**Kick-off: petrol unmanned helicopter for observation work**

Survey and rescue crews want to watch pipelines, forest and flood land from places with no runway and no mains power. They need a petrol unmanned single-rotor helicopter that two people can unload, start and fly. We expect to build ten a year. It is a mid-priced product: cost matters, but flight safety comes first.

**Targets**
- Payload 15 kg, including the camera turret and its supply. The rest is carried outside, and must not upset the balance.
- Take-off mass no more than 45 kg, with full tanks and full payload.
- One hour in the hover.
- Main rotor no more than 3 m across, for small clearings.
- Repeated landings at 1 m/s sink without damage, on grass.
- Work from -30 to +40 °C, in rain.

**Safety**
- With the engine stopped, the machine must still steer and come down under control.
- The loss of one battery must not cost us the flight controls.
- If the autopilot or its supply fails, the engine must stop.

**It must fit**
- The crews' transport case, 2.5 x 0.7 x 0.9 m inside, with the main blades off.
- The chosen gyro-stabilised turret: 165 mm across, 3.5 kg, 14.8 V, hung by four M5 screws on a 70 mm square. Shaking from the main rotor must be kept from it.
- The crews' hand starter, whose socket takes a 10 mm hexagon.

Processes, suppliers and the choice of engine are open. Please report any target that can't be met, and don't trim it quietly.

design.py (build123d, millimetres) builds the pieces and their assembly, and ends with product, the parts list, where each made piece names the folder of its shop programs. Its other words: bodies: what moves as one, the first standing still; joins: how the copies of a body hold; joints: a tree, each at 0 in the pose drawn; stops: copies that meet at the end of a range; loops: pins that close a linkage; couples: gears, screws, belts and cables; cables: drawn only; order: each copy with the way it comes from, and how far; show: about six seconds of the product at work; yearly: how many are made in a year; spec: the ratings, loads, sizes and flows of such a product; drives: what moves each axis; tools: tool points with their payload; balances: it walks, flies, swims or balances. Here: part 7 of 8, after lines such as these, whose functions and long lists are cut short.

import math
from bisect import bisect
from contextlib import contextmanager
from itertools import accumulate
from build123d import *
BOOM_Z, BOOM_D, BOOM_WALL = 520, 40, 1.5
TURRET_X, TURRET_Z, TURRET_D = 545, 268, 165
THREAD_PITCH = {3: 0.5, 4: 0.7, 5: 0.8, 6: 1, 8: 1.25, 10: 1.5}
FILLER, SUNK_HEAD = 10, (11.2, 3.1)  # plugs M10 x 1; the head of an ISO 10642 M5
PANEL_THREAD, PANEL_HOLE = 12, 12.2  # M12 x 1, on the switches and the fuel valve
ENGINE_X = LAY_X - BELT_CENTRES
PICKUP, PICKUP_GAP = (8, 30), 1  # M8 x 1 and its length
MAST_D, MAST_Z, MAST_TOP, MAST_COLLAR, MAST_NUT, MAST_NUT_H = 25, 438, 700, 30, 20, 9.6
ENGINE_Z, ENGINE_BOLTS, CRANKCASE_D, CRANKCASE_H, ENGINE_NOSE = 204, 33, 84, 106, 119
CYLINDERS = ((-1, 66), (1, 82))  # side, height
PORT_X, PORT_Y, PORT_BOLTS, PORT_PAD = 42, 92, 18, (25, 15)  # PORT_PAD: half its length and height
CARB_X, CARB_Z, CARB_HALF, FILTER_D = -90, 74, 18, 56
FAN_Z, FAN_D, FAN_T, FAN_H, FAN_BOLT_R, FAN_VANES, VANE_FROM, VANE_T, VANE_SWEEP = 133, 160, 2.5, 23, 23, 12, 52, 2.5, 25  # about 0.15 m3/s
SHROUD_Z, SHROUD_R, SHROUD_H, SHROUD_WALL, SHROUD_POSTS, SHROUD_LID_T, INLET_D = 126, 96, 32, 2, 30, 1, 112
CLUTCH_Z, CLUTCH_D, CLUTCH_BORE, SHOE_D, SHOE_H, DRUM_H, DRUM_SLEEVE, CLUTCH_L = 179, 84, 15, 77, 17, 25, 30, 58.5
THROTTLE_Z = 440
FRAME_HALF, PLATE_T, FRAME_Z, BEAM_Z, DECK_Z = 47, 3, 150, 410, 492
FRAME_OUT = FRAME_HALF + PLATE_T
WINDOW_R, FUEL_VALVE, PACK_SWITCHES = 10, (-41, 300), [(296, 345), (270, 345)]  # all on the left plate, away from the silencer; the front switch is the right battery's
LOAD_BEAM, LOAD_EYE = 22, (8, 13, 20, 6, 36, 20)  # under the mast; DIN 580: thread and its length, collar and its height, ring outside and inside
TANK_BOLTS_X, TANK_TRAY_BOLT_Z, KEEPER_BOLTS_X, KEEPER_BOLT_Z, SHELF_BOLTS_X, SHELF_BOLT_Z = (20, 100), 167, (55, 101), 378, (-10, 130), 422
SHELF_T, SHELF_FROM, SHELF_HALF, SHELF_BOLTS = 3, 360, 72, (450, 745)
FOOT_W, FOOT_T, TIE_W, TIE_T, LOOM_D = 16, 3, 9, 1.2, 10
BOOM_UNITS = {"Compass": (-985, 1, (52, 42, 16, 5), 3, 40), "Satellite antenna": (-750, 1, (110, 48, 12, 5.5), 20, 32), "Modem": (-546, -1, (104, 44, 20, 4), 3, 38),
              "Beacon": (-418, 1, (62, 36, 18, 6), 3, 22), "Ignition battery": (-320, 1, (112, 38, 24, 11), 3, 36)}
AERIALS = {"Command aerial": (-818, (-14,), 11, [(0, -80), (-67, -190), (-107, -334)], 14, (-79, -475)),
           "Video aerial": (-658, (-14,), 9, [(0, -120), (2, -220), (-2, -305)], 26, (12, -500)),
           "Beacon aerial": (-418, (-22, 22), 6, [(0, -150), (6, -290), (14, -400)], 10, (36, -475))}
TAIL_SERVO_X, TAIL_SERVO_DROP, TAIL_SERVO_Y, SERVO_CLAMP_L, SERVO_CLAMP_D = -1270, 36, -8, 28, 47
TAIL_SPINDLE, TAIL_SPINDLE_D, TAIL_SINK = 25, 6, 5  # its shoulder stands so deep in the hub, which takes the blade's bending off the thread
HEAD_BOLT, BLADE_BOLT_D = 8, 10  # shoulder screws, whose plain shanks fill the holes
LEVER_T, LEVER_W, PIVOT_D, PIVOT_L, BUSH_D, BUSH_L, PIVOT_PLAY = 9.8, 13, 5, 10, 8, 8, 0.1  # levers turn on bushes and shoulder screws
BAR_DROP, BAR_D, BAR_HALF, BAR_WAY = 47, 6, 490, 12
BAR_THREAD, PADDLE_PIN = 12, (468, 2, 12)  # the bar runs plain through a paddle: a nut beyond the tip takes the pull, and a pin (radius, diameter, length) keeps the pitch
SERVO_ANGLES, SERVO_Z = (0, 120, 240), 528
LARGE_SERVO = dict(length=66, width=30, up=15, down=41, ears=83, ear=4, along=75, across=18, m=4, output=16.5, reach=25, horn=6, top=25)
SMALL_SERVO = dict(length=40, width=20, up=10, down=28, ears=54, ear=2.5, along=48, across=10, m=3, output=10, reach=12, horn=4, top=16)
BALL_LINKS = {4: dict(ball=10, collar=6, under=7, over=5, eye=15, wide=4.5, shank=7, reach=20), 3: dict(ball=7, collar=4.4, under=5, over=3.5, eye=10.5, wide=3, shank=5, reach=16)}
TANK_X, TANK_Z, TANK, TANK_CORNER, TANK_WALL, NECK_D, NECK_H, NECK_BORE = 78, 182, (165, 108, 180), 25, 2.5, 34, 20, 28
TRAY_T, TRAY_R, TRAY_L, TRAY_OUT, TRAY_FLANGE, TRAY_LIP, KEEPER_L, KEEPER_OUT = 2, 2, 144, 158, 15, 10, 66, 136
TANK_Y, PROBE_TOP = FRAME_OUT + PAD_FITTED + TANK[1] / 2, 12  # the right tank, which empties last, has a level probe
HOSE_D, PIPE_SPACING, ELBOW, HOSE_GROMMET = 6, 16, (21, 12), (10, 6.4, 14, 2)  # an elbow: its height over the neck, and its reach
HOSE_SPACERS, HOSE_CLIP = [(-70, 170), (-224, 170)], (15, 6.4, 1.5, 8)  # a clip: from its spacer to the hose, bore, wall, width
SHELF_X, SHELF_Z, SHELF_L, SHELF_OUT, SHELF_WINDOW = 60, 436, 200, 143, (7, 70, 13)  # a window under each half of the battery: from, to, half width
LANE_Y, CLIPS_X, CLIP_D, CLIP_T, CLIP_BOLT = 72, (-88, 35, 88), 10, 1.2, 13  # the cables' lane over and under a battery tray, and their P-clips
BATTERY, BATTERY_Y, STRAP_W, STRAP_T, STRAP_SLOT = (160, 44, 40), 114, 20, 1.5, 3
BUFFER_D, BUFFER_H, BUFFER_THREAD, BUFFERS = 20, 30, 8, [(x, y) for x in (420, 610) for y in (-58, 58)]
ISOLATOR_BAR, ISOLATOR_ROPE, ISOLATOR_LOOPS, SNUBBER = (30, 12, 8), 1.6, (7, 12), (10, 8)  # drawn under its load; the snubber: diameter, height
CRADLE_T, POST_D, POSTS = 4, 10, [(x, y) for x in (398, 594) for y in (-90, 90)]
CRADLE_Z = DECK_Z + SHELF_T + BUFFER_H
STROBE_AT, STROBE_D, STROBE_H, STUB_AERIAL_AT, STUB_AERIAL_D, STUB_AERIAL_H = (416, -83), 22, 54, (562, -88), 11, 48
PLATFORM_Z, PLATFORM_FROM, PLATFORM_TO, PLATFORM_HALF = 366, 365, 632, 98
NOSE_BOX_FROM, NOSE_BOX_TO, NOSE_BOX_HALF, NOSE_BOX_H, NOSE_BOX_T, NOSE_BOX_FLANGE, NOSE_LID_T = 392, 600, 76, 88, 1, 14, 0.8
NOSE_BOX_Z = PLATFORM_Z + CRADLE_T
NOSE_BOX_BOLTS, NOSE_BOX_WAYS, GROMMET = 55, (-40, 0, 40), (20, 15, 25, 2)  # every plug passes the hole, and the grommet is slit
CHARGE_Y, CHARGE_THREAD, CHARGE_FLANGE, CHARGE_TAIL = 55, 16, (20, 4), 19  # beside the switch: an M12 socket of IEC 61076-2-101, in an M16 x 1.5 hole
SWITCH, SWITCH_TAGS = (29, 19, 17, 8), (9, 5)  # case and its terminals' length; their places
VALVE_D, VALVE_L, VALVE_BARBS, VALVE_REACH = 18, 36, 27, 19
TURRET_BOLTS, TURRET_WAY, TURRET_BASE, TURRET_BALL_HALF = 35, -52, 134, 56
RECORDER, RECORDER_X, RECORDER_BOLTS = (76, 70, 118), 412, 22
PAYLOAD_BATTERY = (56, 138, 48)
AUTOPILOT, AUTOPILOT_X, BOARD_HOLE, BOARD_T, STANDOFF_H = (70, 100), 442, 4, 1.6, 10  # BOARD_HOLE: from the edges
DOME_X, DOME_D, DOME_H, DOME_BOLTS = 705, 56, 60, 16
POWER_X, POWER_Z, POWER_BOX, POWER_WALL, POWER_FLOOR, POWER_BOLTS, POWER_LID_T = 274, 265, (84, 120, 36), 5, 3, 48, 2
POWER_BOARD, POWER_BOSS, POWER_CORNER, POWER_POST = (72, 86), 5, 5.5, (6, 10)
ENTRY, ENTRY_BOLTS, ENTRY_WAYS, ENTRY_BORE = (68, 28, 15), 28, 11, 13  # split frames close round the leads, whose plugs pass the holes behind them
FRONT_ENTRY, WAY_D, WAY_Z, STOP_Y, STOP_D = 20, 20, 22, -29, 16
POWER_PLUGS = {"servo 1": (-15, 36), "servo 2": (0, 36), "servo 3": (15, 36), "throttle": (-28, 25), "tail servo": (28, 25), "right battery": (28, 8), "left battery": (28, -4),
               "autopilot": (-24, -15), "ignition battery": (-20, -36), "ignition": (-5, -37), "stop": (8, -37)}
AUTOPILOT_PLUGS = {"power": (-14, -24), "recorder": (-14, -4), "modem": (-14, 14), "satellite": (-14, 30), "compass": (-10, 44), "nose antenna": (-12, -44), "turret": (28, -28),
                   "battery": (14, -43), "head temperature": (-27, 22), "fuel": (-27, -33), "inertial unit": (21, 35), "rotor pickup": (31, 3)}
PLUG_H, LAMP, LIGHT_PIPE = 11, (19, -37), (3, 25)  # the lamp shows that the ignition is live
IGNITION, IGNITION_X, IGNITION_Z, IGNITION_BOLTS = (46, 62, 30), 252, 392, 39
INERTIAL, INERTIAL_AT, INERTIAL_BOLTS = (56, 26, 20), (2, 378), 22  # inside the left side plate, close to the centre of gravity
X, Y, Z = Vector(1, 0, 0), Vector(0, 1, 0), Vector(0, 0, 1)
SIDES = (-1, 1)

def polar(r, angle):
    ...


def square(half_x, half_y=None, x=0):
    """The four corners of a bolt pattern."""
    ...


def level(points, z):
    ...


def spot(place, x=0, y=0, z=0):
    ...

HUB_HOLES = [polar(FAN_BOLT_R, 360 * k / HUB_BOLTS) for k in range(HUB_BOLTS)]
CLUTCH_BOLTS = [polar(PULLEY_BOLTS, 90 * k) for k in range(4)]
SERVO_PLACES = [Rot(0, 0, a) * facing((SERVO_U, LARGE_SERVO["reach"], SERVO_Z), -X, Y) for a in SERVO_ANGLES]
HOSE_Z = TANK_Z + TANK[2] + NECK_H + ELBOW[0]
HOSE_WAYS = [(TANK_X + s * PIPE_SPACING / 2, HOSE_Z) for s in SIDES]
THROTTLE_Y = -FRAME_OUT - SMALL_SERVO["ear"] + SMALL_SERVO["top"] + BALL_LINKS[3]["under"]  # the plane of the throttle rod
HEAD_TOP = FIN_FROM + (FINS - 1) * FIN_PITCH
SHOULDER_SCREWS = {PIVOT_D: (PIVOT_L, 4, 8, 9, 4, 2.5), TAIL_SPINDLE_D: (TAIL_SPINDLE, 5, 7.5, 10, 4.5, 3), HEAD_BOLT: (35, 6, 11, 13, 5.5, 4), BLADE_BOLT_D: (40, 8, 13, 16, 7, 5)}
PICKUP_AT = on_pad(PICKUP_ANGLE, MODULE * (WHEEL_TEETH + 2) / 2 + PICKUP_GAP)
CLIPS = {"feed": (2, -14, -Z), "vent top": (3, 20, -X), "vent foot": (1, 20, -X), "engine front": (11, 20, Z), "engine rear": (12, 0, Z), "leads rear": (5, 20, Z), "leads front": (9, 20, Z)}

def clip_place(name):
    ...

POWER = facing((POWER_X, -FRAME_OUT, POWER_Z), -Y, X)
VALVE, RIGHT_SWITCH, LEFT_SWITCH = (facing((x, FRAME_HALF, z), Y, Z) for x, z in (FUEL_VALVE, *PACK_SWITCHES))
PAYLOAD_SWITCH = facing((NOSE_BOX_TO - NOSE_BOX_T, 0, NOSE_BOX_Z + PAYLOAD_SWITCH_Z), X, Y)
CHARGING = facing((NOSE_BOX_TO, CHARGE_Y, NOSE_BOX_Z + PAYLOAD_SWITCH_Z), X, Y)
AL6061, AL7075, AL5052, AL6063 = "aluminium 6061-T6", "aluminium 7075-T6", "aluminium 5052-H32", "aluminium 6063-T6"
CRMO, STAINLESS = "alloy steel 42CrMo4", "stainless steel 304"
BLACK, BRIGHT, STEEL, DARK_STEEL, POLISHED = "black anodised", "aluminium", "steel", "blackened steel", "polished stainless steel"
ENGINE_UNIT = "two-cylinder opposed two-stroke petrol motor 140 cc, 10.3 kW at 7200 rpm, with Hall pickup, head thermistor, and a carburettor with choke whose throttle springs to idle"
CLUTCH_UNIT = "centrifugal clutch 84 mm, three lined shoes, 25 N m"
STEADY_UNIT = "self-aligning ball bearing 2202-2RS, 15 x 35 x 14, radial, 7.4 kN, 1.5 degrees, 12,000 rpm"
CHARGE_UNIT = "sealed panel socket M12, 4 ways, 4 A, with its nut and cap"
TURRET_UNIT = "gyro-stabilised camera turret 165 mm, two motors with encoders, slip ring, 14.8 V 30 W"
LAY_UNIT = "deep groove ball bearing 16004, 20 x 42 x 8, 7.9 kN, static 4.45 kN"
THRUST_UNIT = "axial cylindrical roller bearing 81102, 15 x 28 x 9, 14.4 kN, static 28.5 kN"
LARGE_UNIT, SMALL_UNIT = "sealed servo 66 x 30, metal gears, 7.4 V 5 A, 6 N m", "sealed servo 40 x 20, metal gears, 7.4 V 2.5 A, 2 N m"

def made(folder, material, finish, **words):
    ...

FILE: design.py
def standard(name, finish=DARK_STEEL, **words):
    return {"bought": name, "finish": finish, **words}


def bought(name, material, finish, grams, *threads, **words):
    return {"bought": name, "material": material, "finish": finish, "grams": grams, **({"threads": [t for some in threads for t in some]} if threads else {}), **words}


def thread(m, points, way, length, male=False, pitch=None):
    return [{"male": male, "d": m, "pitch": pitch or THREAD_PITCH[m], "from": list(Vector(p)), "to": list(Vector(p) + way * length)} for p in points]


def horn_thread(size):
    return thread(size["m"], [(-size["reach"], 0, size["top"])], -Z, size["horn"])


def shoulder(d, grams):
    length, m, run, *_ = SHOULDER_SCREWS[d]
    return bought(f"shoulder screw {d} x {length}, M{m} x {run}, 12.9", "alloy steel 12.9", DARK_STEEL, grams, thread(m, [(0, 0, 0)], -Z, run, True))


PIECES = {
    "Side plate": made("side_plate", AL7075, BLACK),
    "Gear case": made("gear_case", AL6061, BLACK),
    "Layshaft": made("layshaft", "case-hardening steel 16MnCr5", DARK_STEEL),
    "Mast": made("mast", CRMO, DARK_STEEL),
    "Mast sleeve": made("mast_sleeve", AL7075, BRIGHT),
    "Main gear": made("main_gear", CRMO, DARK_STEEL),
    "Case lid": made("case_lid", AL6061, BLACK),
    "Mast tower": made("mast_tower", AL6061, BLACK),
    "Servo mount": made("servo_mount", AL6061, BLACK),
    "Mitre box": made("mitre_box", AL6061, BLACK),
    "Drag link arm": made("drag_link_arm", AL7075, BLACK),
    "Layshaft sleeve": made("layshaft_sleeve", CRMO, DARK_STEEL),
    "Large pulley": made("large_pulley", AL7075, "dark grey anodised"),
    "End washer": made("end_washer", CRMO, DARK_STEEL),
    "Spacer": made("spacer", AL6061, BLACK),
    "Cross member": made("cross_member", AL6061, BLACK),
    "Strut yoke": made("strut_yoke", AL6061, BLACK),
    "Strut stub": made("strut_stub", AL6061, BLACK),
    "Boom saddle": made("boom_saddle", AL6061, BLACK),
    "Engine mount": made("engine_mount", AL6061, BLACK),
    "Fan shroud": made("fan_shroud", AL6061, BLACK),
    "Fan": made("fan", AL6061, BRIGHT),
    "Shroud lid": made("shroud_lid", AL5052, BLACK),
    "Small pulley": made("small_pulley", AL7075, "dark grey anodised"),
    "Clutch block": made("clutch_block", AL6061, BLACK),
    "Landing bow": made("landing_bow", CRMO, "black paint"),
    "Skid tee": made("skid_tee", AL6061, BLACK),
    "Bow saddle": made("bow_saddle", AL6061, BLACK),
    "Skid": made("skid", AL6061, BLACK),
    "Silencer can": made("silencer_can", STAINLESS, POLISHED),
    "Inlet cap": made("inlet_cap", STAINLESS, POLISHED),
    "Outlet cap": made("outlet_cap", STAINLESS, POLISHED),
    "Tailpipe": made("tailpipe", STAINLESS, POLISHED),
    "Silencer hanger": made("silencer_hanger", STAINLESS, POLISHED),
    "Silencer shield": made("silencer_shield", STAINLESS, POLISHED),
    "Pipe shield": made("pipe_shield", STAINLESS, POLISHED),
    "Right header": made("right_header", STAINLESS, "dark grey paint"),
    "Exhaust flange": made("exhaust_flange", STAINLESS, POLISHED),
    "Left header": made("left_header", STAINLESS, "dark grey paint"),
    "Boom": made("boom", AL6061, BLACK),
    "Drive tube": made("drive_tube", AL7075, BRIGHT),
    "Bearing carrier": made("bearing_carrier", AL6061, BRIGHT),
    "Tail servo clamp": made("tail_servo_clamp", "PA12", "black plastic"),
    "Quill": made("quill", AL6061, BLACK),
    "Stub shaft": made("stub_shaft", CRMO, DARK_STEEL),
    "Tail case": made("tail_case", AL6061, BLACK),
    "Bellcrank bracket": made("bellcrank_bracket", AL6061, BLACK),
    "Tail shaft": made("tail_shaft", CRMO, DARK_STEEL),
    "Tail cap": made("tail_cap", AL6061, BLACK),
    "Slider ring": made("slider_ring", AL7075, BLACK),
    "Slider sleeve": made("slider_sleeve", "phosphor bronze", "bronze"),
    "Pitch spider": made("pitch_spider", AL7075, BLACK),
    "Tail hub": made("tail_hub", CRMO, DARK_STEEL),
    "Tail grip": made("tail_grip", AL7075, BLACK),
    "Tail blade": made("tail_blade", "maple", "black paint"),
    "Bellcrank": made("bellcrank", AL7075, BLACK),
    "Pushrod tube": made("pushrod_tube", AL6061, BLACK),
    "Strut saddle": made("strut_saddle", AL6061, BLACK),
    "Boom cap": made("boom_cap", AL6061, BLACK),
    "Frame brace": made("frame_brace", AL6061, BLACK),
    "Strut end": made("strut_end", AL6061, BLACK),
    "Brace eye": made("brace_eye", AL6061, BLACK),
    "Boom strut": made("boom_strut", AL6061, BLACK),
    "Swash outer": made("swash_outer", AL7075, BLACK),
    "Swash inner": made("swash_inner", AL7075, BLACK),
    "Washout base": made("washout_base", "phosphor bronze", "bronze"),
    "Washout arm": made("washout_arm", AL7075, BLACK),
    "Radius link": made("radius_link", AL7075, BLACK),
    "Head block": made("head_block", AL7075, BLACK),
    "Seesaw": made("seesaw", AL7075, BLACK),
    "Bar arm": made("bar_arm", AL7075, BLACK),
    "Stabiliser bar": made("stabiliser_bar", CRMO, DARK_STEEL, threads=[t for s in SIDES for t in thread(BAR_D, [s * BAR_HALF * Y], -s * Y, BAR_THREAD, True)]),
    "Bar weight": made("bar_weight", "free-cutting steel 11SMnPb30", DARK_STEEL),
    "Paddle": made("paddle", "PA12", "light grey plastic"),
    "Spindle": made("spindle", CRMO, DARK_STEEL),
    "Teeter pin": made("teeter_pin", "case-hardening steel 16MnCr5", DARK_STEEL),
    "Blade grip": made("blade_grip", AL7075, BLACK),
    "Pitch arm": made("pitch_arm", AL7075, BLACK),
    "Mixing lever": made("mixing_lever", AL7075, BLACK),
    "Spindle washer": made("spindle_washer", CRMO, DARK_STEEL),
    "Tank tray": made("tank_tray", AL5052, BLACK),
    "Fuel tank": made("fuel_tank", "HDPE", "#dcdac0 plastic"),
    "Tank keeper": made("tank_keeper", AL5052, BLACK),
    "Side rail": made("side_rail", AL6063, BLACK),
    "Side rail sleeve": made("side_rail_sleeve", AL6061, BRIGHT),
    "Battery tray": made("battery_tray", AL5052, BLACK),
    "Power box": made("power_box", AL6061, BRIGHT),
    "Power board": made("power_board", "FR4", "green"),
    "Power box lid": made("power_box_lid", AL5052, BRIGHT),
    "Nose rail": made("nose_rail", AL6063, BLACK),
    "Nose rail sleeve": made("nose_rail_sleeve", AL6061, BRIGHT),
    "Nose shelf": made("nose_shelf", AL6061, BLACK),
    "Cradle": made("cradle", AL6061, BLACK),
    "Platform": made("platform", AL6061, BRIGHT),
    "Avionics box": made("avionics_box", AL5052, BLACK),
    "Autopilot board": made("autopilot_board", "FR4", "green"),
    "Avionics lid": made("avionics_lid", AL5052, BLACK),
    "Platform post": made("platform_post", AL6061, BLACK),
    "Cover": made("cover", "ABS", "#232428 plastic"),
    "Main blade": made("main_blade", "spruce", "white paint"),
    "Blade spar": made("blade_spar", CRMO, "grey paint"),
    "Root cuff": made("root_cuff", AL6061, "white paint"),
    "Root bush": made("root_bush", STAINLESS, "stainless steel"),
    "Load beam": made("load_beam", AL6061, BLACK),
    "Jack bar": made("jack_bar", AL6061, BLACK),
    "Ring dowel": made("ring_dowel", CRMO, DARK_STEEL),
    "Crank sleeve": made("crank_sleeve", CRMO, DARK_STEEL),
    "Drive spacer": made("drive_spacer", CRMO, DARK_STEEL),
    "Clutch shaft": made("clutch_shaft", CRMO, DARK_STEEL),
    "Starter gear": made("starter_gear", CRMO, DARK_STEEL),
    "Start shaft": made("start_shaft", "case-hardening steel 16MnCr5", DARK_STEEL),
    "Right cowl": made("right_cowl", AL5052, "#6e726c anodised"),
    "Left cowl": made("left_cowl", AL5052, "#6e726c anodised"),
    "Drive plug": made("drive_plug", CRMO, DARK_STEEL),
    "Tail cuff": made("tail_cuff", AL6061, BLACK),
    "Tail bush": made("tail_bush", STAINLESS, "stainless steel"),
    "Paddle weight": made("paddle_weight", "free-cutting steel 11SMnPb30", DARK_STEEL),
    "Dowel 4x16": standard("ISO2338 4x16", STEEL),
    "Dowel 4x12": standard("ISO2338 4x12", STEEL),
    "Shaft seal": bought("rotary shaft seal 25 x 35 x 5, type A, FKM", "rubber FKM", "black rubber", 5),
    "Mast key": bought("parallel key DIN 6885 A 8 x 7 x 25", "steel C45", STEEL, 10),
    "Mast nut": bought("self-locking ring nut GUK 20 x 1", "steel", STEEL, 26, thread(MAST_NUT, [(0, 0, 0)], Z, MAST_NUT_H, pitch=1)),
    "Breather plug": bought("breather plug M10 x 1", "brass", "brass", 9, thread(10, [(0, 0, 0)], -Z, 4, True, 1)),
    "Mitre gear": bought("mitre gear, module 1.5, 20 teeth, bore 10, hardened", "steel", DARK_STEEL, 28),
    "Spring pin 3x16": bought("slotted spring pin ISO 8752 3 x 16", "spring steel", DARK_STEEL, 0.5, flexible=True),
    "Swash servo": bought(LARGE_UNIT, "aluminium", "#4a3040 anodised", 175),
    "Swash servo horn": bought(LARGE_UNIT, "aluminium", "red anodised", 12, horn_thread(LARGE_SERVO)),
    "Link socket M4": bought("ball link M4, 10 mm ball", "PA6-GF30", "black plastic", 1.5, thread(4, [(20, 0, 0)], -X, 10)),
    "Link ball M4": bought("ball link M4, 10 mm ball", "steel", STEEL, 3),
    "Freewheel key": bought("parallel key DIN 6885-3 B 6 x 4, cut to 13.5", "steel C45", STEEL, 2.5),
    "Pulley shim": bought("shim ring DIN 988 37 x 47 x 0.5", "steel", STEEL, 2.6),
    "Main sprag bearing": bought("sprag freewheel bearing CSK20PP, 20 x 47 x 14, with a keyway in each ring, 50 N m, overruns to 6,000 rpm", "bearing steel", STEEL, 110),
    "Pulley key": bought("parallel key DIN 6885 B 3 x 3 x 14", "steel C45", STEEL, 1),
    "Pulley circlip": bought("bore circlip DIN 472 47 x 1.75, groove 49.5 x 1.85", "spring steel", DARK_STEEL, 6.5, flexible=True),
    "Sprag bearing": bought("sprag freewheel bearing CSK15P, 15 x 35 x 11, with keyway, 17 N m", "bearing steel", STEEL, 60),
    "Engine": bought(ENGINE_UNIT, "aluminium", "grey metal", 2750, thread(6, level(square(ENGINE_BOLTS), 0), Z, 12), thread(4, level(square(SHROUD_POSTS), SHROUD_Z), -Z, 10),
                     thread(5, [(PORT_X, side * PORT_Y + s * PORT_BOLTS, height) for side, height in CYLINDERS for s in SIDES], -X, 12)),
    "Crankshaft": bought(ENGINE_UNIT, "steel", STEEL, 910, thread(5, level(HUB_HOLES, FAN_Z), -Z, 11)),
    "Carburettor": bought(ENGINE_UNIT, "aluminium", BRIGHT, 220),
    "Throttle lever": bought(ENGINE_UNIT, "steel", STEEL, 12, thread(3, [(-SMALL_SERVO["reach"], 0, -THROTTLE_Y - BALL_LINKS[3]["under"])], -Z, 5)),
    "Plug cap": bought(ENGINE_UNIT, "steel", DARK_STEEL, 40),
    "Clutch key": bought("parallel key DIN 6885 A 5 x 5 x 16", "steel C45", STEEL, 2.9),
    "Disc pack": bought("coupling disc pack 58 mm, four M5 bushes on 46, 35 N m, 70 N m peak, 1 degree", "stainless steel", "stainless steel", 24),
    "Starter key": bought("parallel key DIN 6885-3 A 5 x 3 x 10", "steel C45", STEEL, 1),
    "Starter shim": bought("shim ring DIN 988 15 x 21 x 1", "steel", STEEL, 1.3),
    "Start clip": standard("DIN6799 7", flexible=True),
    "Clutch shoes": bought(CLUTCH_UNIT, "steel", DARK_STEEL, 380),
    "Clutch drum": bought(CLUTCH_UNIT, "steel", DARK_STEEL, 340, thread(4, level(CLUTCH_BOLTS, DRUM_H - 1), -Z, 6.5)),
    "Crank nut": standard("ISO4035 M12x1", STEEL),
    "Drive belt": bought("high-power timing belt 480-8M-30, 60 teeth, carbon cord, HTD profile, 1,500 N working pull", "rubber", "black rubber", 70, flexible=True),
    "Exhaust mount": bought("all-metal wire mesh buffer mount 20 x 30 M6, two tapped holes", "stainless steel", "stainless steel", 32, thread(6, [(0, 0, 0)], Z, BUFFER_THREAD), thread(6, [(0, 0, BUFFER_H)], -Z, BUFFER_THREAD)),
    "Drain plug": bought("screw plug M10 x 1", "steel", STEEL, 6, thread(10, [(0, 0, 0)], -Z, 4, True, 1)),
    "Sight glass": bought("oil sight glass M10 x 1, with its seal", "brass", "brass", 8, thread(FILLER, [(0, 0, 0)], -Z, 7, True, 1)),
    "Rotor pickup": bought("Hall gear-tooth speed sensor M8 x 1 x 30, oil-tight, 5 V 10 mA, open collector", "stainless steel", "stainless steel", 12, thread(PICKUP[0], [(0, 0, 0)], Z, PICKUP[1], True, 1)),
    "Pickup nut": standard("ISO4035 M8x1", STEEL),
    "Filler plug": bought("screw plug M10 x 1", "steel", STEEL, 6, thread(FILLER, [(0, 0, 0)], -Z, 4, True, 1)),
    "Load eye": bought("eye bolt DIN580 M8, 140 kg, steel C15E, zinc-plated", "forged steel C15E", "zinc steel", 47, thread(LOAD_EYE[0], [(0, 0, 0)], -Z, LOAD_EYE[1], True)),
    "Small servo": bought(SMALL_UNIT, "aluminium", BLACK, 62),
    "Small servo horn": bought(SMALL_UNIT, "aluminium", BLACK, 4, horn_thread(SMALL_SERVO)),
    "Link socket M3": bought("ball link M3, 7 mm ball", "PA6-GF30", "black plastic", 0.6, thread(3, [(16, 0, 0)], -X, 8)),
    "Link ball M3": bought("ball link M3, 7 mm ball", "steel", STEEL, 1),
    "Slider ball": bought("hardened link ball 7 mm for an M3 screw", "bearing steel", STEEL, 1),
    "Carrier O-ring": standard("ORING 33x2.5", "black rubber"),
    "Washer M3": standard("ISO7089 M3", STEEL),
    "Dowel 3x36": standard("ISO2338 3x36", STEEL),
    "Tail rivet": standard("RIVET 4x13.2", BLACK, material="aluminium"),
    "Groove filler": bought("epoxy resin with cotton flock, poured", "epoxy resin", "white paint", 31),
    "Spring pin 3x18": bought("slotted spring pin ISO 8752 3 x 18", "spring steel", DARK_STEEL, 0.6, flexible=True),
    "Spring pin 2x12": bought("slotted spring pin ISO 8752 2 x 12", "spring steel", DARK_STEEL, 0.2, flexible=True),
    "Tail shim": bought("shim ring 6 x 8 x 1", "steel", STEEL, 0.2),
    "Tail thrust race": bought("thrust ball bearing F6-12M, 6 x 12 x 4.5", "bearing steel", STEEL, 1.4),
    "Tail thrust washer": bought("thrust ball bearing F6-12M, 6 x 12 x 4.5", "bearing steel", STEEL, 0.8),
    "Tail spindle": shoulder(TAIL_SPINDLE_D, 9),
    "Tail link": bought("double ball link, 26 mm centres, 7 mm balls", "PA6-GF30", "black plastic", 0.8),
    "Tail link ball": bought("double ball link, 26 mm centres, 7 mm balls", "steel", STEEL, 1),
    "Pivot bush": bought("sintered bush ISO 2795 5 x 8 x 8", "sintered bronze", "bronze", 1.6),
    "Ball bush": bought("sintered bush ISO 2795 7 x 10 x 8", "sintered bronze", "bronze", 2.1),
    "Start bush": bought("sintered bush ISO 2795 10 x 14 x 20", "sintered bronze", "bronze", 10),
    "Teeter bush": bought("wrapped composite bush 10 x 12 x 10", "steel", STEEL, 2.6),
    "Pivot screw": shoulder(PIVOT_D, 4),
    "Head bolt": shoulder(HEAD_BOLT, 21),
    "Blade bolt": shoulder(BLADE_BOLT_D, 39),
    "Tapping screw": standard("TAPPING 2.9x9.5"),
    "Bearing 6810 inner": bought("thin section bearing 50 x 65 x 7, radial, 6.1 kN", "bearing steel", STEEL, 20),
    "Bearing 6810 outer": bought("thin section bearing 50 x 65 x 7, radial, 6.1 kN", "bearing steel", STEEL, 32),
    "Bearing 2202 inner": bought(STEADY_UNIT, "bearing steel", STEEL, 15),
    "Bearing 2202 outer": bought(STEADY_UNIT, "bearing steel", STEEL, 40),
    "Bearing 16004 inner": bought(LAY_UNIT, "bearing steel", STEEL, 15),
    "Bearing 16004 outer": bought(LAY_UNIT, "bearing steel", STEEL, 35),
    "Washer M4": standard("ISO7089 M4", STEEL),
    "Washer M5": standard("ISO7089 M5", STEEL),
    "Washer M6": standard("ISO7089 M6", STEEL),
    "Washer M8": standard("ISO7089 M8", STEEL),
    "Washer M12": standard("ISO7089 M12", STEEL),
    "Swash circlip": bought("shaft circlip DIN 471 50 x 2, groove 47 x 2.15", "spring steel", DARK_STEEL, 10, flexible=True),
    "Swash ball": bought("spherical plain bearing 25 x 42 x 20 with a sliding polymer ball", "acetal", "black plastic", 13),
    "Swash ball seat": bought("spherical plain bearing 25 x 42 x 20 with a sliding polymer ball", "steel", STEEL, 60),
    "Bar bush": bought("sintered bush ISO 2795 6 x 10 x 10", "sintered bronze", "bronze", 3.4),
    "Set screw": standard("ISO4026 M4x5"),
    "Teeter clip": standard("DIN6799 7", flexible=True),
    "Dowel 4x40": standard("ISO2338 4x40", STEEL),
    "Head damper": bought("rotor head damper 15 x 32.6 x 12, 60 Shore A", "rubber", "black rubber", 9),
    "Spindle shim": bought("shim ring DIN 988 15 x 21 x 1", "steel", STEEL, 1.3),
    "Main thrust race": bought(THRUST_UNIT, "bearing steel", STEEL, 15),
    "Main thrust washer": bought(THRUST_UNIT, "bearing steel", STEEL, 9),
    "Fuel valve": bought("fuelling valve with filter, for petrol, M12, 4 mm barbs", "aluminium", BRIGHT, 24, thread(PANEL_THREAD, [(0, 0, 0)], Z, 11, True, 1)),
    "Panel nut": standard("ISO4035 M12x1", STEEL),
    "Tank pad": bought("self-adhesive petrol-proof foam pad 60 x 26 x 6", "foam", "black rubber", 1.5),
    "Edge trim": bought("self-adhesive rubber edge channel 8 x 5 for 2 mm sheet, 110 long", "rubber NBR", "black rubber", 4, flexible=True),
    "Neck grommet": bought("rubber grommet for a 40 mm hole, 40 x 32, 2 mm panel", "rubber NBR", "black rubber", 6.9, flexible=True),
    "Hose grommet": bought("rubber grommet for a 10 mm hole, 10 x 6.4, 3 mm panel", "rubber NBR", "black rubber", 0.7, flexible=True),
    "Tank stopper": bought("fuel tank stopper 28 mm with elbowed feed and vent pipes, petrol-proof", "rubber FKM", "#7a2a22 plastic", 35),
    "Probe stopper": bought("fuel tank stopper 28 mm with elbowed feed and vent pipes and a capacitive level probe, 5 V 10 mA, 0.5 to 4.5 V out, petrol-proof", "rubber FKM", "#7a2a22 plastic", 48),
    "Cable clip": bought("nylon P-clip 10 mm, 10 wide, M4, black", "PA6", "black plastic", 0.85, flexible=True),
    "Hose clip": bought("swivel clip for a 10 mm rod and a 6 mm hose, nylon", "PA6", "black plastic", 0.7, flexible=True),
    "Flight battery": bought("lithium polymer pack 7.4 V 12 Ah, hard case, with protection, an XT30 socket, and its thermistor on the charging socket", "ABS", "#2a2a2e plastic", 560),
    "Battery strap": bought("hook and loop strap 20 x 450", "nylon webbing", "black fabric", 8, flexible=True),
    "Switch": bought("locking toggle switch M12, on-off, DPST, sealed, 25 A 28 V", "steel", STEEL, 40, thread(PANEL_THREAD, [(0, 0, 0)], Z, 11, True, 1)),
    "Ignition module": bought("capacitor discharge ignition for a twin, shielded, 7.4 V 1 A", "aluminium", BRIGHT, 190),
    "Inertial unit": bought("sealed inertial measurement unit 56 x 26 x 20, three gyroscopes and three accelerometers, damped inside, 5 V 60 mA, CAN bus", "aluminium", BLACK, 40,
                            thread(4, [(s * INERTIAL_BOLTS, 0, 0) for s in SIDES], Z, 9)),
    "Cable frame": bought("split cable entry frame 68 x 28 with two slit sealing inserts, for leads with plugs", "PA6", "light grey plastic", 25),
    "Stop button": bought("emergency stop button 16 mm, latching, normally closed, 5 A", "PA6", "red plastic", 18, thread(STOP_D, [(0, 0, 0)], -Z, 6, True, 1)),
    "Light pipe": bought("panel light pipe 3 x 25", "PC", "clear", 0.2),
    "Nose isolator": bought("wire rope isolator 30 high with a snubber, 25 N, 4 N/mm upright and 2 N/mm in shear, two tapped holes M6", "aluminium", BLACK, 21,
                            thread(6, [(0, 0, 0)], Z, ISOLATOR_BAR[2] - 0.4), thread(6, [(0, 0, BUFFER_H)], -Z, ISOLATOR_BAR[2] - 0.4)),
    "Dome antenna": bought("satellite receiver with helical antenna 56 x 60, 5 V, serial output", "PC", "black plastic", 70, thread(4, [(0, s * DOME_BOLTS, 0) for s in SIDES], Z, 10)),
    "Strobe": bought("anti-collision strobe 22 x 54, 3.6 V 0.3 W, with its own protected cell, M6", "PC", "#3a3c48 plastic", 24, thread(6, [(0, 0, 0)], Z, BUFFER_THREAD)),
    "Stub aerial": bought("stub aerial 2.4 GHz, 11 x 48, on an M6 stud", "PC", "black plastic", 9, thread(6, [(0, 0, 0)], -Z, 12, True)),
    "Standoff": standard("STANDOFF M3x10", STEEL),
    "Clinch nut": standard("CLINCH M3", STEEL),
    "Avionics grommet": bought("slit rubber grommet for a 20 mm hole, 20 x 15, 1 mm panel", "rubber", "black rubber", 1.8, flexible=True),
    "Charging socket": bought(CHARGE_UNIT, "brass", "nickel", 21, thread(CHARGE_THREAD, [(0, 0, 0)], -Z, CHARGE_TAIL - 4, True, 1.5), thread(12, [(0, 0, CHARGE_FLANGE[1])], -Z, 9, pitch=1)),
    "Socket nut": bought(CHARGE_UNIT, "brass", "nickel", 2.8, thread(CHARGE_THREAD, [(0, 0, 0)], Z, 3, pitch=1.5)),
    "Socket cap": bought(CHARGE_UNIT, "PA6", "black plastic", 1.7, thread(12, [(0, 0, 0)], -Z, 6, True, 1)),
    "Turret base": bought(TURRET_UNIT, "aluminium", "black paint", 600, thread(5, level(square(TURRET_BOLTS), 0), -Z, 10)),
    "Turret yoke": bought(TURRET_UNIT, "aluminium", "black paint", 1100),
    "Turret ball": bought(TURRET_UNIT, "aluminium", "black paint", 1770),
    "Video window": bought(TURRET_UNIT, "glass", "dark blue glass", 12),
    "Infrared window": bought(TURRET_UNIT, "glass", "dark grey glass", 11),
    "Rangefinder window": bought(TURRET_UNIT, "glass", "dark blue glass", 3),
    "Recorder": bought("flight recorder and video transmitter with a coaxial video input, 14.8 V 12 W", "aluminium", BLACK, 520, thread(5, [(0, s * RECORDER_BOLTS, 0) for s in SIDES], -Z, 10)),
    "Payload battery": bought("lithium polymer pack 14.8 V 7 Ah, with protection and balancing, an XT30 socket, and its thermistor on the charging socket", "ABS", "blue plastic", 700),
    "Compass": bought("three-axis magnetic compass, 5 V, CAN bus", "ABS", "black plastic", 35),
    "Satellite antenna": bought("GPS and GLONASS receiver with antenna, 5 V", "ABS", "black plastic", 70),
    "Modem": bought("command radio modem, 5 V 1 W", "aluminium", BRIGHT, 110),
    "Beacon": bought("locator beacon 3.6 V 0.1 W, with its own protected cell", "ABS", "#c8bcc0 plastic", 45),
    "Ignition battery": bought("lithium ion pack 7.4 V 3.4 Ah, with protection, an XT30 socket, and its thermistor on the charging socket", "PVC", "#1668c8 plastic", 150),
    "Command aerial": bought("flexible whip aerial 430 MHz", "rubber", "black rubber", 40),
    "Command aerial sleeve": bought("flexible whip aerial 430 MHz", "rubber", "#d8c050 plastic", 12),
    "Video aerial": bought("collinear aerial 1.2 GHz on a flexible stem", "rubber", "black rubber", 30),
    "Video aerial sleeve": bought("collinear aerial 1.2 GHz on a flexible stem", "PVC", "#cfd6dc plastic", 45),
    "Beacon aerial": bought("flexible whip aerial 150 MHz", "rubber", "black rubber", 18),
    "Beacon aerial sleeve": bought("flexible whip aerial 150 MHz", "rubber", "#b8c4b8 plastic", 6),
    "Loom tie": bought("cable tie 9 x 200, nylon", "PA6", "white plastic", 2.5, flexible=True),
    "Unit tie": bought("cable tie 9 x 200, nylon", "PA6", "white plastic", 2.5, flexible=True),
    "Beacon tie": bought("cable tie 9 x 200, nylon", "PA6", "white plastic", 2.5, flexible=True),
    "Bearing 6001 inner": standard("BEARING 6001", STEEL),
    "Bearing 6001 outer": standard("BEARING 6001", STEEL),
    "Bearing 6002 inner": standard("BEARING 6002", STEEL),
    "Bearing 6002 outer": standard("BEARING 6002", STEEL),
    "Bearing 6005 inner": standard("BEARING 6005", STEEL),
    "Bearing 6005 outer": standard("BEARING 6005", STEEL),
    "Bearing 6802 inner": standard("BEARING 6802", STEEL),
    "Bearing 6802 outer": standard("BEARING 6802", STEEL),
    "Bearing 686 inner": standard("BEARING 686", STEEL),
    "Bearing 686 outer": standard("BEARING 686", STEEL),
    "Bearing 6900 inner": standard("BEARING 6900", STEEL),
    "Bearing 6900 outer": standard("BEARING 6900", STEEL),
    "Bearing 6902 inner": standard("BEARING 6902", STEEL),
    "Bearing 6902 outer": standard("BEARING 6902", STEEL),
    "Button screw M3x6": standard("ISO7380 M3x6", STEEL),
    "Button screw M3x8": standard("ISO7380 M3x8"),
    "Button screw M4x10": standard("ISO7380 M4x10"),
    "Button screw M4x25": standard("ISO7380 M4x25", STEEL),
    "Button screw M4x8": standard("ISO7380 M4x8"),
    "Countersunk screw M5x30": standard("ISO10642 M5x30", STEEL),
    "Lock nut M3": standard("ISO10511 M3", STEEL),
    "Lock nut M4": standard("ISO10511 M4", STEEL),
    "Lock nut M5": standard("ISO7040 M5", STEEL),
    "Lock nut M6": standard("ISO7040 M6", STEEL),
    "Lock nut M8": standard("ISO7040 M8", STEEL),
    "Rod M3x144": standard("ROD M3x144", STEEL),
    "Rod M3x201": standard("ROD M3x201", STEEL),
    "Rod M4x135": standard("ROD M4x135", STEEL),
    "Rod M4x16": standard("ROD M4x16", STEEL),
    "Rod M4x26": standard("ROD M4x26", STEEL),
    "Rod M4x29": standard("ROD M4x29", STEEL),
    "Rod M4x45": standard("ROD M4x45", STEEL),
    "Rod M4x68": standard("ROD M4x68", STEEL),
    "Screw M10x20": standard("ISO4762 M10x20"),
    "Screw M3x10": standard("ISO4762 M3x10"),
    "Screw M3x12": standard("ISO4762 M3x12"),
    "Screw M3x14": standard("ISO4762 M3x14"),
    "Screw M3x20": standard("ISO4762 M3x20"),

    "Screw M3x6": standard("ISO4762 M3x6"),
    "Screw M3x8": standard("ISO4762 M3x8"),
    "Screw M4x10": standard("ISO4762 M4x10"),
    "Screw M4x12": standard("ISO4762 M4x12"),
    "Screw M4x14": standard("ISO4762 M4x14"),
    "Screw M4x16": standard("ISO4762 M4x16"),
    "Screw M4x20": standard("ISO4762 M4x20"),
    "Screw M4x25": standard("ISO4762 M4x25"),
    "Screw M4x35": standard("ISO4762 M4x35"),
    "Screw M5x12": standard("ISO4762 M5x12"),
    "Screw M5x14": standard("ISO4762 M5x14"),
    "Screw M5x16": standard("ISO4762 M5x16"),
    "Screw M5x20": standard("ISO4762 M5x20"),
    "Screw M5x25": standard("ISO4762 M5x25"),
    "Screw M5x30": standard("ISO4762 M5x30"),
    "Screw M5x35": standard("ISO4762 M5x35"),
    "Screw M6x10": standard("ISO4762 M6x10"),
    "Screw M6x14": standard("ISO4762 M6x14"),
    "Screw M6x20": standard("ISO4762 M6x20"),
    "Screw M6x8": standard("ISO4762 M6x8"),
}


# ---- Wiring and hoses
def cable(d, *corners, finish="black rubber"):
    """Through the corners, each rounded to a little over three diameters."""
    corners = [Vector(c) for c in corners]
    legs = [b - a for a, b in zip(corners, corners[1:])]
    through = [(corners[0], legs[0])]
    room = [leg.length * (0.49 if 0 < k < len(legs) - 1 else 0.9) for k, leg in enumerate(legs)]
    for k, (corner, before, after) in enumerate(zip(corners[1:], legs, legs[1:])):
        reach = min(max(3.3 * d * math.tan(math.radians(before.get_angle(after)) / 2), d), room[k], room[k + 1])
        through += [(corner - before.normalized() * reach, before), (corner + after.normalized() * reach, after)]
    through.append((corners[-1], legs[-1]))
    return {"d": d, "finish": finish, "through": [["frame", list(point), list(way.normalized())] for point, way in through]}


def strand(k, count, r):
    """Where one of several cables lies in a cable frame or a loom."""
    return polar(r, 360 * k / count)


def from_power_board(plug, way, u, v):
    """From a plug on the power board out through the front frame's lower (-1) or upper (1) way, or the top frame (0); u across it and v along the box's depth."""
    (x, y), (w, h, _) = POWER_PLUGS[plug], POWER_BOX
    run = [(w / 2 + reach, FRONT_ENTRY + way * ENTRY_WAYS + u) for reach in (-10, 38)] if way else [(ENTRY_WAYS + u, h / 2 + reach) for reach in (-14, 30)]
    return [spot(POWER, x, y, PLUG_TOP), *(spot(POWER, a, b, WAY_Z + v) for a, b in run)]


def to_autopilot(plug, way, u=0, v=0):
    """In through a grommet of the avionics box, and down onto a plug."""
    (x, y), z = AUTOPILOT_PLUGS[plug], NOSE_BOX_Z + NOSE_BOX_H / 2 + v
    return [(NOSE_BOX_FROM - 22, way + u, z), (NOSE_BOX_FROM + 12, way + u, z), (AUTOPILOT_X + x, y, z), (AUTOPILOT_X + x, y, NOSE_BOX_Z + STANDOFF_H + BOARD_T + PLUG_H)]


def along_boom(k, x):
    """Strand k of the loom, from x on the boom and along the left side plate as far as its front window."""
    u, v = strand(k, 5, 2.7)
    y, z = (BOOM_D + LOOM_D) / 2 + u, BOOM_Z + v
    return [(x, y, z), (-205, y, z), (-160, LANE_Y + u, z), (-125, LANE_Y + u, LANE_Z + v), (170, LANE_Y + u, LANE_Z + v)]


def right_lane(k, end=-125):
    """Strand k of the three that run back through the clips on the right battery tray."""
    u, v = strand(k, 3, 2.2)
    return [(x, u - LANE_Y, LANE_Z + v) for x in (170, end)]


def to_switch(switch, i, j):
    return [spot(switch, i * SWITCH_TAGS[0], j * SWITCH_TAGS[1], -SWITCH[2] - SWITCH[3] - reach) for reach in (28, 0)]


def servo_lead(k, end):
    """The point where a swash servo's lead leaves the near (1) or far (-1) end of its case, and one further out."""
    x = LARGE_SERVO["output"] - LARGE_SERVO["length"] * (end < 0)
    return [spot(SERVO_PLACES[k], x + end * reach, 0, 7 - LARGE_SERVO["down"]) for reach in (16, 0)]


def unit_lead(name, k):
    """From the left side of a unit on the boom into the loom."""
    x, side, (_, width, height, _), stand, _ = BOOM_UNITS[name]
    z = BOOM_Z + side * (BOOM_D / 2 + FOOT_T + stand + height / 2)
    return [(x - 18, width / 2, z), (x - 18, width / 2 + 16, z), (x - 10, 35, BOOM_Z + side * 8), *along_boom(k, x + 12)]


def front_lead(name, k):
    """From the front end of a unit on top of the boom, in a slope down into the loom."""
    x, _, (length, _, height, _), stand, _ = BOOM_UNITS[name]
    end, z = x + length / 2, BOOM_Z + BOOM_D / 2 + FOOT_T + stand + height / 2
    return [(end, 0, z), (end + 22, 0, z), (end + 60, BOOM_D / 2, BOOM_Z + BOOM_D / 2), *along_boom(k, end + 85)]


def through_clip(name, way, y=0):
    """Straight through a clip, going that way, so far to the left of its middle."""
    middle = spot(clip_place(name), HOSE_CLIP[0]) + y * Y
    return [middle + way * s * 12 for s in SIDES]


def sensor_lane(plug, side, x):
    """For the inertial unit's and the rotor pickup's leads, from x: along the top of the frame, over the high-tension lead, and into the avionics box."""
    rear, front = (through_clip(name, X, 1.4 * side) for name in ("leads rear", "leads front"))
    y, z = rear[0].Y, 458
    return [(x, y, rear[0].Z), rear[1], (168, y, z), (214, y, z), *front, (345, y, 428 + 2 * side), *to_autopilot(plug, NOSE_BOX_WAYS[1], 4.5, 2 * side)]


def elbow(side, k):
    """The end of a stopper's rear (0) or front (1) pipe."""
    return HOSE_WAYS[k][0], side * (TANK_Y - ELBOW[1]), HOSE_Z


PLUG_TOP = POWER_FLOOR + POWER_BOSS + BOARD_T + PLUG_H
LANE_Z, HT_Z = SHELF_Z + CLIP_T + CLIP_D / 2, SHELF_Z - TRAY_T - CLIP_T - CLIP_D / 2
SERVO_WIRES = [from_power_board(plug, 0, *strand(k, 5, 3.8)) for k, plug in enumerate(("servo 1", "servo 2", "servo 3", "throttle", "tail servo"))]
RISE = lambda k, z: (SERVO_WIRES[k][-1].X, SERVO_WIRES[k][-1].Y, z)
HT_Y, CARB_HOSE_Z = HEAD_TOP + 21, HOSE_SPACERS[0][1] + HOSE_CLIP[0]
MODULE_REAR, MODULE_FRONT, MODULE_Y = IGNITION_X - IGNITION[0] / 2, IGNITION_X + IGNITION[0] / 2, -FRAME_OUT - IGNITION[2] / 2
BATTERY_END = SHELF_X + BATTERY[0] / 2, BATTERY_Y - 16, SHELF_Z + BATTERY[2] / 2
HOSE, LIVE = "yellow plastic", "red rubber"
CABLES = [
    cable(3.4, *SERVO_WIRES[0], RISE(0, 455), (255, -58, 500), (215, -58, SERVO_Z), (160, -58, SERVO_Z), *servo_lead(0, -1)),
    cable(3.4, *SERVO_WIRES[1], RISE(1, 462), (265, -58, 502), (250, -30, SERVO_Z - 6), (215, 30, SERVO_Z), (130, 127, SERVO_Z), *servo_lead(1, -1)),
    cable(3.4, *SERVO_WIRES[2], RISE(2, 450), (245, -70, 500), (200, -85, SERVO_Z), (140, -115, SERVO_Z), *servo_lead(2, 1)),
    cable(3.4, *SERVO_WIRES[3], RISE(3, LANE_Z), *right_lane(0), (-240, -LANE_Y, LANE_Z), (-255, -LANE_Y, THROTTLE_Z), (ENGINE_X + CARB_X + SMALL_SERVO["output"], -LANE_Y, THROTTLE_Z)),
    cable(3, (TAIL_SERVO_X + SMALL_SERVO["output"], 14, BOOM_Z - TAIL_SERVO_DROP), (TAIL_SERVO_X + 40, 14, BOOM_Z - TAIL_SERVO_DROP), *along_boom(0, TAIL_SERVO_X + 80), (200, LANE_Y, 440),
          (200, -LANE_Y - 8, 440), RISE(4, 440), *SERVO_WIRES[4][::-1]),
    cable(4.5, (BATTERY_END[0], -BATTERY_END[1], BATTERY_END[2]), (175, -BATTERY_END[1], BATTERY_END[2]), (305, -90, BATTERY_END[2]), (335, -72, 390), (330, -6, 354), *to_switch(RIGHT_SWITCH, 1, 1), finish=LIVE),
    cable(4.5, BATTERY_END, (190, BATTERY_END[1], BATTERY_END[2]), (190, BATTERY_END[1], 418), (190, -6, 410), (275, -6, 395), *to_switch(LEFT_SWITCH, 1, 1), finish=LIVE),
    cable(4.5, *from_power_board("right battery", -1, 2.8, 0), (358, -40, 320), (330, -6, 336), *to_switch(RIGHT_SWITCH, -1, 1), finish=LIVE),
    cable(4.5, *from_power_board("left battery", -1, -2.8, 0), (354, -20, 271), (294, -6, 304), *to_switch(LEFT_SWITCH, -1, 1), finish=LIVE),
    cable(5, *from_power_board("autopilot", 1, 0, 2.8), (358, -84, 340), (350, -60, 395), *to_autopilot("power", NOSE_BOX_WAYS[0], -3)),
    cable(3, *from_power_board("ignition", 1, 2.4, -2.4), (348, -58, 335), (320, -58, 375), (MODULE_FRONT + 20, MODULE_Y + 4, 375), (MODULE_FRONT, MODULE_Y + 4, 375)),
    cable(3, *from_power_board("ignition battery", 1, -2.4, -2.4), (362, -58, 315), (342, -56, 400), (300, -58, LANE_Z + 5), *right_lane(1), (-170, -LANE_Y, 540), (-242, -62, 558), (-242, 0, 558),
          (BOOM_UNITS["Ignition battery"][0] + BOOM_UNITS["Ignition battery"][2][0] / 2, 0, 558), finish=LIVE),
    cable(3, *unit_lead("Compass", 1), (350, LANE_Y, 420), *to_autopilot("compass", NOSE_BOX_WAYS[2], 2.5, 2.5)),
    cable(3, *front_lead("Satellite antenna", 2), (350, LANE_Y - 6, 418), *to_autopilot("satellite", NOSE_BOX_WAYS[2], -2.5, 2.5)),
    cable(3, *unit_lead("Modem", 3), (350, LANE_Y - 6, 411), *to_autopilot("modem", NOSE_BOX_WAYS[2], -2.5, -2.5)),
    cable(2.5, (AERIALS["Video aerial"][0], AERIALS["Video aerial"][2] / 2, BOOM_Z - 32), (AERIALS["Video aerial"][0] + 4, 24, BOOM_Z - 28), *along_boom(4, AERIALS["Video aerial"][0] + 35),
          (345, LANE_Y, 400), (350, 15, 330), (RECORDER_X - RECORDER[0] / 2, 15, 330)),
    cable(2.5, (AERIALS["Command aerial"][0] + AERIALS["Command aerial"][2] / 2, 0, BOOM_Z - 32), (-720, 0, BOOM_Z - 27), (-680, -12, BOOM_Z - 30), (-635, -12, BOOM_Z - 34),
          (BOOM_UNITS["Modem"][0] - BOOM_UNITS["Modem"][2][0] / 2, -12, BOOM_Z - 36)),
    cable(2.5, *[(AERIALS["Beacon aerial"][0], y, BOOM_Z + z) for y, z in ((-BOOM_UNITS["Beacon"][2][1] / 2, 35), (-32, 35), (-32, -32), (-AERIALS["Beacon aerial"][2] / 2, -32))]),
    cable(3, (DOME_X, 0, DECK_Z + SHELF_T), (DOME_X, 0, DECK_Z - 16), (350, 0, DECK_Z - 16), (350, -22, 416), *to_autopilot("nose antenna", NOSE_BOX_WAYS[0], 3, 2)),
    cable(4, (RECORDER_X - RECORDER[0] / 2, -15, 345), (348, -15, 345), (348, 0, 414), *to_autopilot("recorder", NOSE_BOX_WAYS[1])[1:]),
    cable(4.5, (TURRET_X + TURRET_WAY, 0, PLATFORM_Z), (TURRET_X + TURRET_WAY, 0, 420), *to_autopilot("turret", 0, v=6)[2:]),
    cable(4, (TURRET_X - PAYLOAD_BATTERY[0] / 2, -55, 408), (498, -55, 408), (498, -40, 436), *to_switch(PAYLOAD_SWITCH, -1, -1), finish=LIVE),
    cable(4, *to_switch(PAYLOAD_SWITCH, 1, -1)[::-1], (480, 9, 440), *to_autopilot("battery", 0, v=20)[2:], finish=LIVE),
    cable(6, (MODULE_REAR, MODULE_Y - 6, 416), (200, MODULE_Y - 6, 416), (170, -LANE_Y, HT_Z), (-50, -LANE_Y, HT_Z), (-130, -135, 402), (-275, -HT_Y, 375), (-275, -HT_Y, ENGINE_Z + CYLINDERS[0][1]),
          (ENGINE_X - 22, -HT_Y, ENGINE_Z + CYLINDERS[0][1]), finish="grey rubber"),
    cable(6, (MODULE_REAR, MODULE_Y + 2, 404), (202, MODULE_Y + 2, 404), (202, LANE_Y, HT_Z), (-50, LANE_Y, HT_Z), (-130, 135, 402), (-275, HT_Y, 375), (-275, HT_Y, ENGINE_Z + CYLINDERS[1][1]),
          (ENGINE_X - 22, HT_Y, ENGINE_Z + CYLINDERS[1][1]), finish="grey rubber"),
    cable(3, (MODULE_REAR, MODULE_Y + 8, 416), (214, MODULE_Y + 8, 416), (195, -66, LANE_Z), *right_lane(2, -60), (-130, -126, 396), (-266, -126, 396), (-266, -126, 318), (-266, 0, 318),
          (ENGINE_X - CRANKCASE_D / 2 + 4, 0, 318)),
    cable(2.5, spot(POWER, *POWER_PLUGS["stop"], PLUG_TOP), spot(POWER, 19, -27, WAY_Z), spot(POWER, POWER_BOX[0] / 2 - 16, STOP_Y, WAY_Z), finish=LIVE),
    cable(3, (TURRET_X - TURRET_BASE / 2, 0, PLATFORM_Z - 6), (RECORDER_X + RECORDER[0] / 2, 0, PLATFORM_Z - 6)),
    cable(2, *((x, y, ENGINE_Z + CYLINDERS[1][1] - 18) for x, y in ((ENGINE_X, HEAD_TOP), (ENGINE_X, 152), (-150, 152))), (-150, 152, 340), (-150, LANE_Y, 400), (-150, LANE_Y, LANE_Z),
          (170, LANE_Y, LANE_Z), (350, LANE_Y + 4, 412), *to_autopilot("head temperature", NOSE_BOX_WAYS[2], 2.5, -2.5)),
    cable(2.5, *((TANK_X, -TANK_Y - 8, z) for z in (TANK_Z + TANK[2] + NECK_H + PROBE_TOP, 410)), (335, -TANK_Y - 8, 410), (355, -40, 408), *to_autopilot("fuel", NOSE_BOX_WAYS[0], 3, -3)[1:]),
    cable(2.5, (*STUB_AERIAL_AT, CRADLE_Z + CRADLE_T - 12), (*STUB_AERIAL_AT, 480), (430, -104, 480), (430, -104, 345), (430, -RECORDER[1] / 2, 345)),
    cable(2.5, *((INERTIAL_AT[0] + 8, FRAME_HALF - INERTIAL[2] / 2, INERTIAL_AT[1] + INERTIAL[1] / 2 + rise) for rise in (0, 22)), *sensor_lane("inertial unit", 1, 45)),
    cable(2.5, *(spot(PICKUP_AT, z=PICKUP[1] + reach) for reach in (0, 14)), *sensor_lane("rotor pickup", -1, 114)),
    cable(4, spot(CHARGING, z=-CHARGE_TAIL), (TURRET_X, CHARGE_Y, CHARGING.position.Z), (TURRET_X, CHARGE_Y, NOSE_BOX_Z + NOSE_BOX_T + PAYLOAD_BATTERY[2]), finish=LIVE),
    # The tanks are in series: air enters the left one, whose fuel runs into the right one, which feeds the carburettor's pump through the valve. Filling runs the other way,
    # until fuel shows at the vent, which ends on the left, away from the silencer. Each hose is wired onto its barbs.
    cable(HOSE_D, spot(VALVE, -VALVE_REACH, 0, -VALVE_BARBS), (FUEL_VALVE[0], CLIPS["engine front"][1], CARB_HOSE_Z), through_clip("engine front", -X)[1], *through_clip("engine rear", -X),
          (ENGINE_X + CARB_X, 0, CARB_HOSE_Z), (ENGINE_X + CARB_X, 0, ENGINE_Z + CARB_Z - CARB_HALF - 10), finish=HOSE),
    cable(HOSE_D, elbow(-1, 1), *((HOSE_WAYS[1][0], CLIPS["feed"][1], z) for z in (HOSE_Z, KEEPER_BOLT_Z - HOSE_CLIP[0])), through_clip("feed", -X)[1], spot(VALVE, 63, 0, -VALVE_BARBS),
          spot(VALVE, VALVE_REACH, 0, -VALVE_BARBS), finish=HOSE),
    cable(HOSE_D, elbow(1, 0), elbow(-1, 0), finish=HOSE),
    cable(HOSE_D, elbow(1, 1), *((HOSE_WAYS[1][0], CLIPS["vent top"][1], z) for z in (HOSE_Z, 350)), through_clip("vent foot", -Z)[0], (85, 20, 125), (85, 70, 115), finish=HOSE),
]


def flight(seconds, rotor, throttle, swash=(0, 0, 0), pedal=0, look=(0, 0), teeter=0):
    controls = {"rotor": rotor, "throttle": throttle, "tail servo": pedal, "turret pan": look[0], "turret tilt": look[1], "teeter": teeter}
    return {"move": {**controls, **{f"servo {k}": angle for k, angle in enumerate(swash, 1)}}, "seconds": seconds, "steady": True}


product = {
    "name": "Voron-300 unmanned helicopter",
    "yearly": 10,
    "pieces": PIECES,
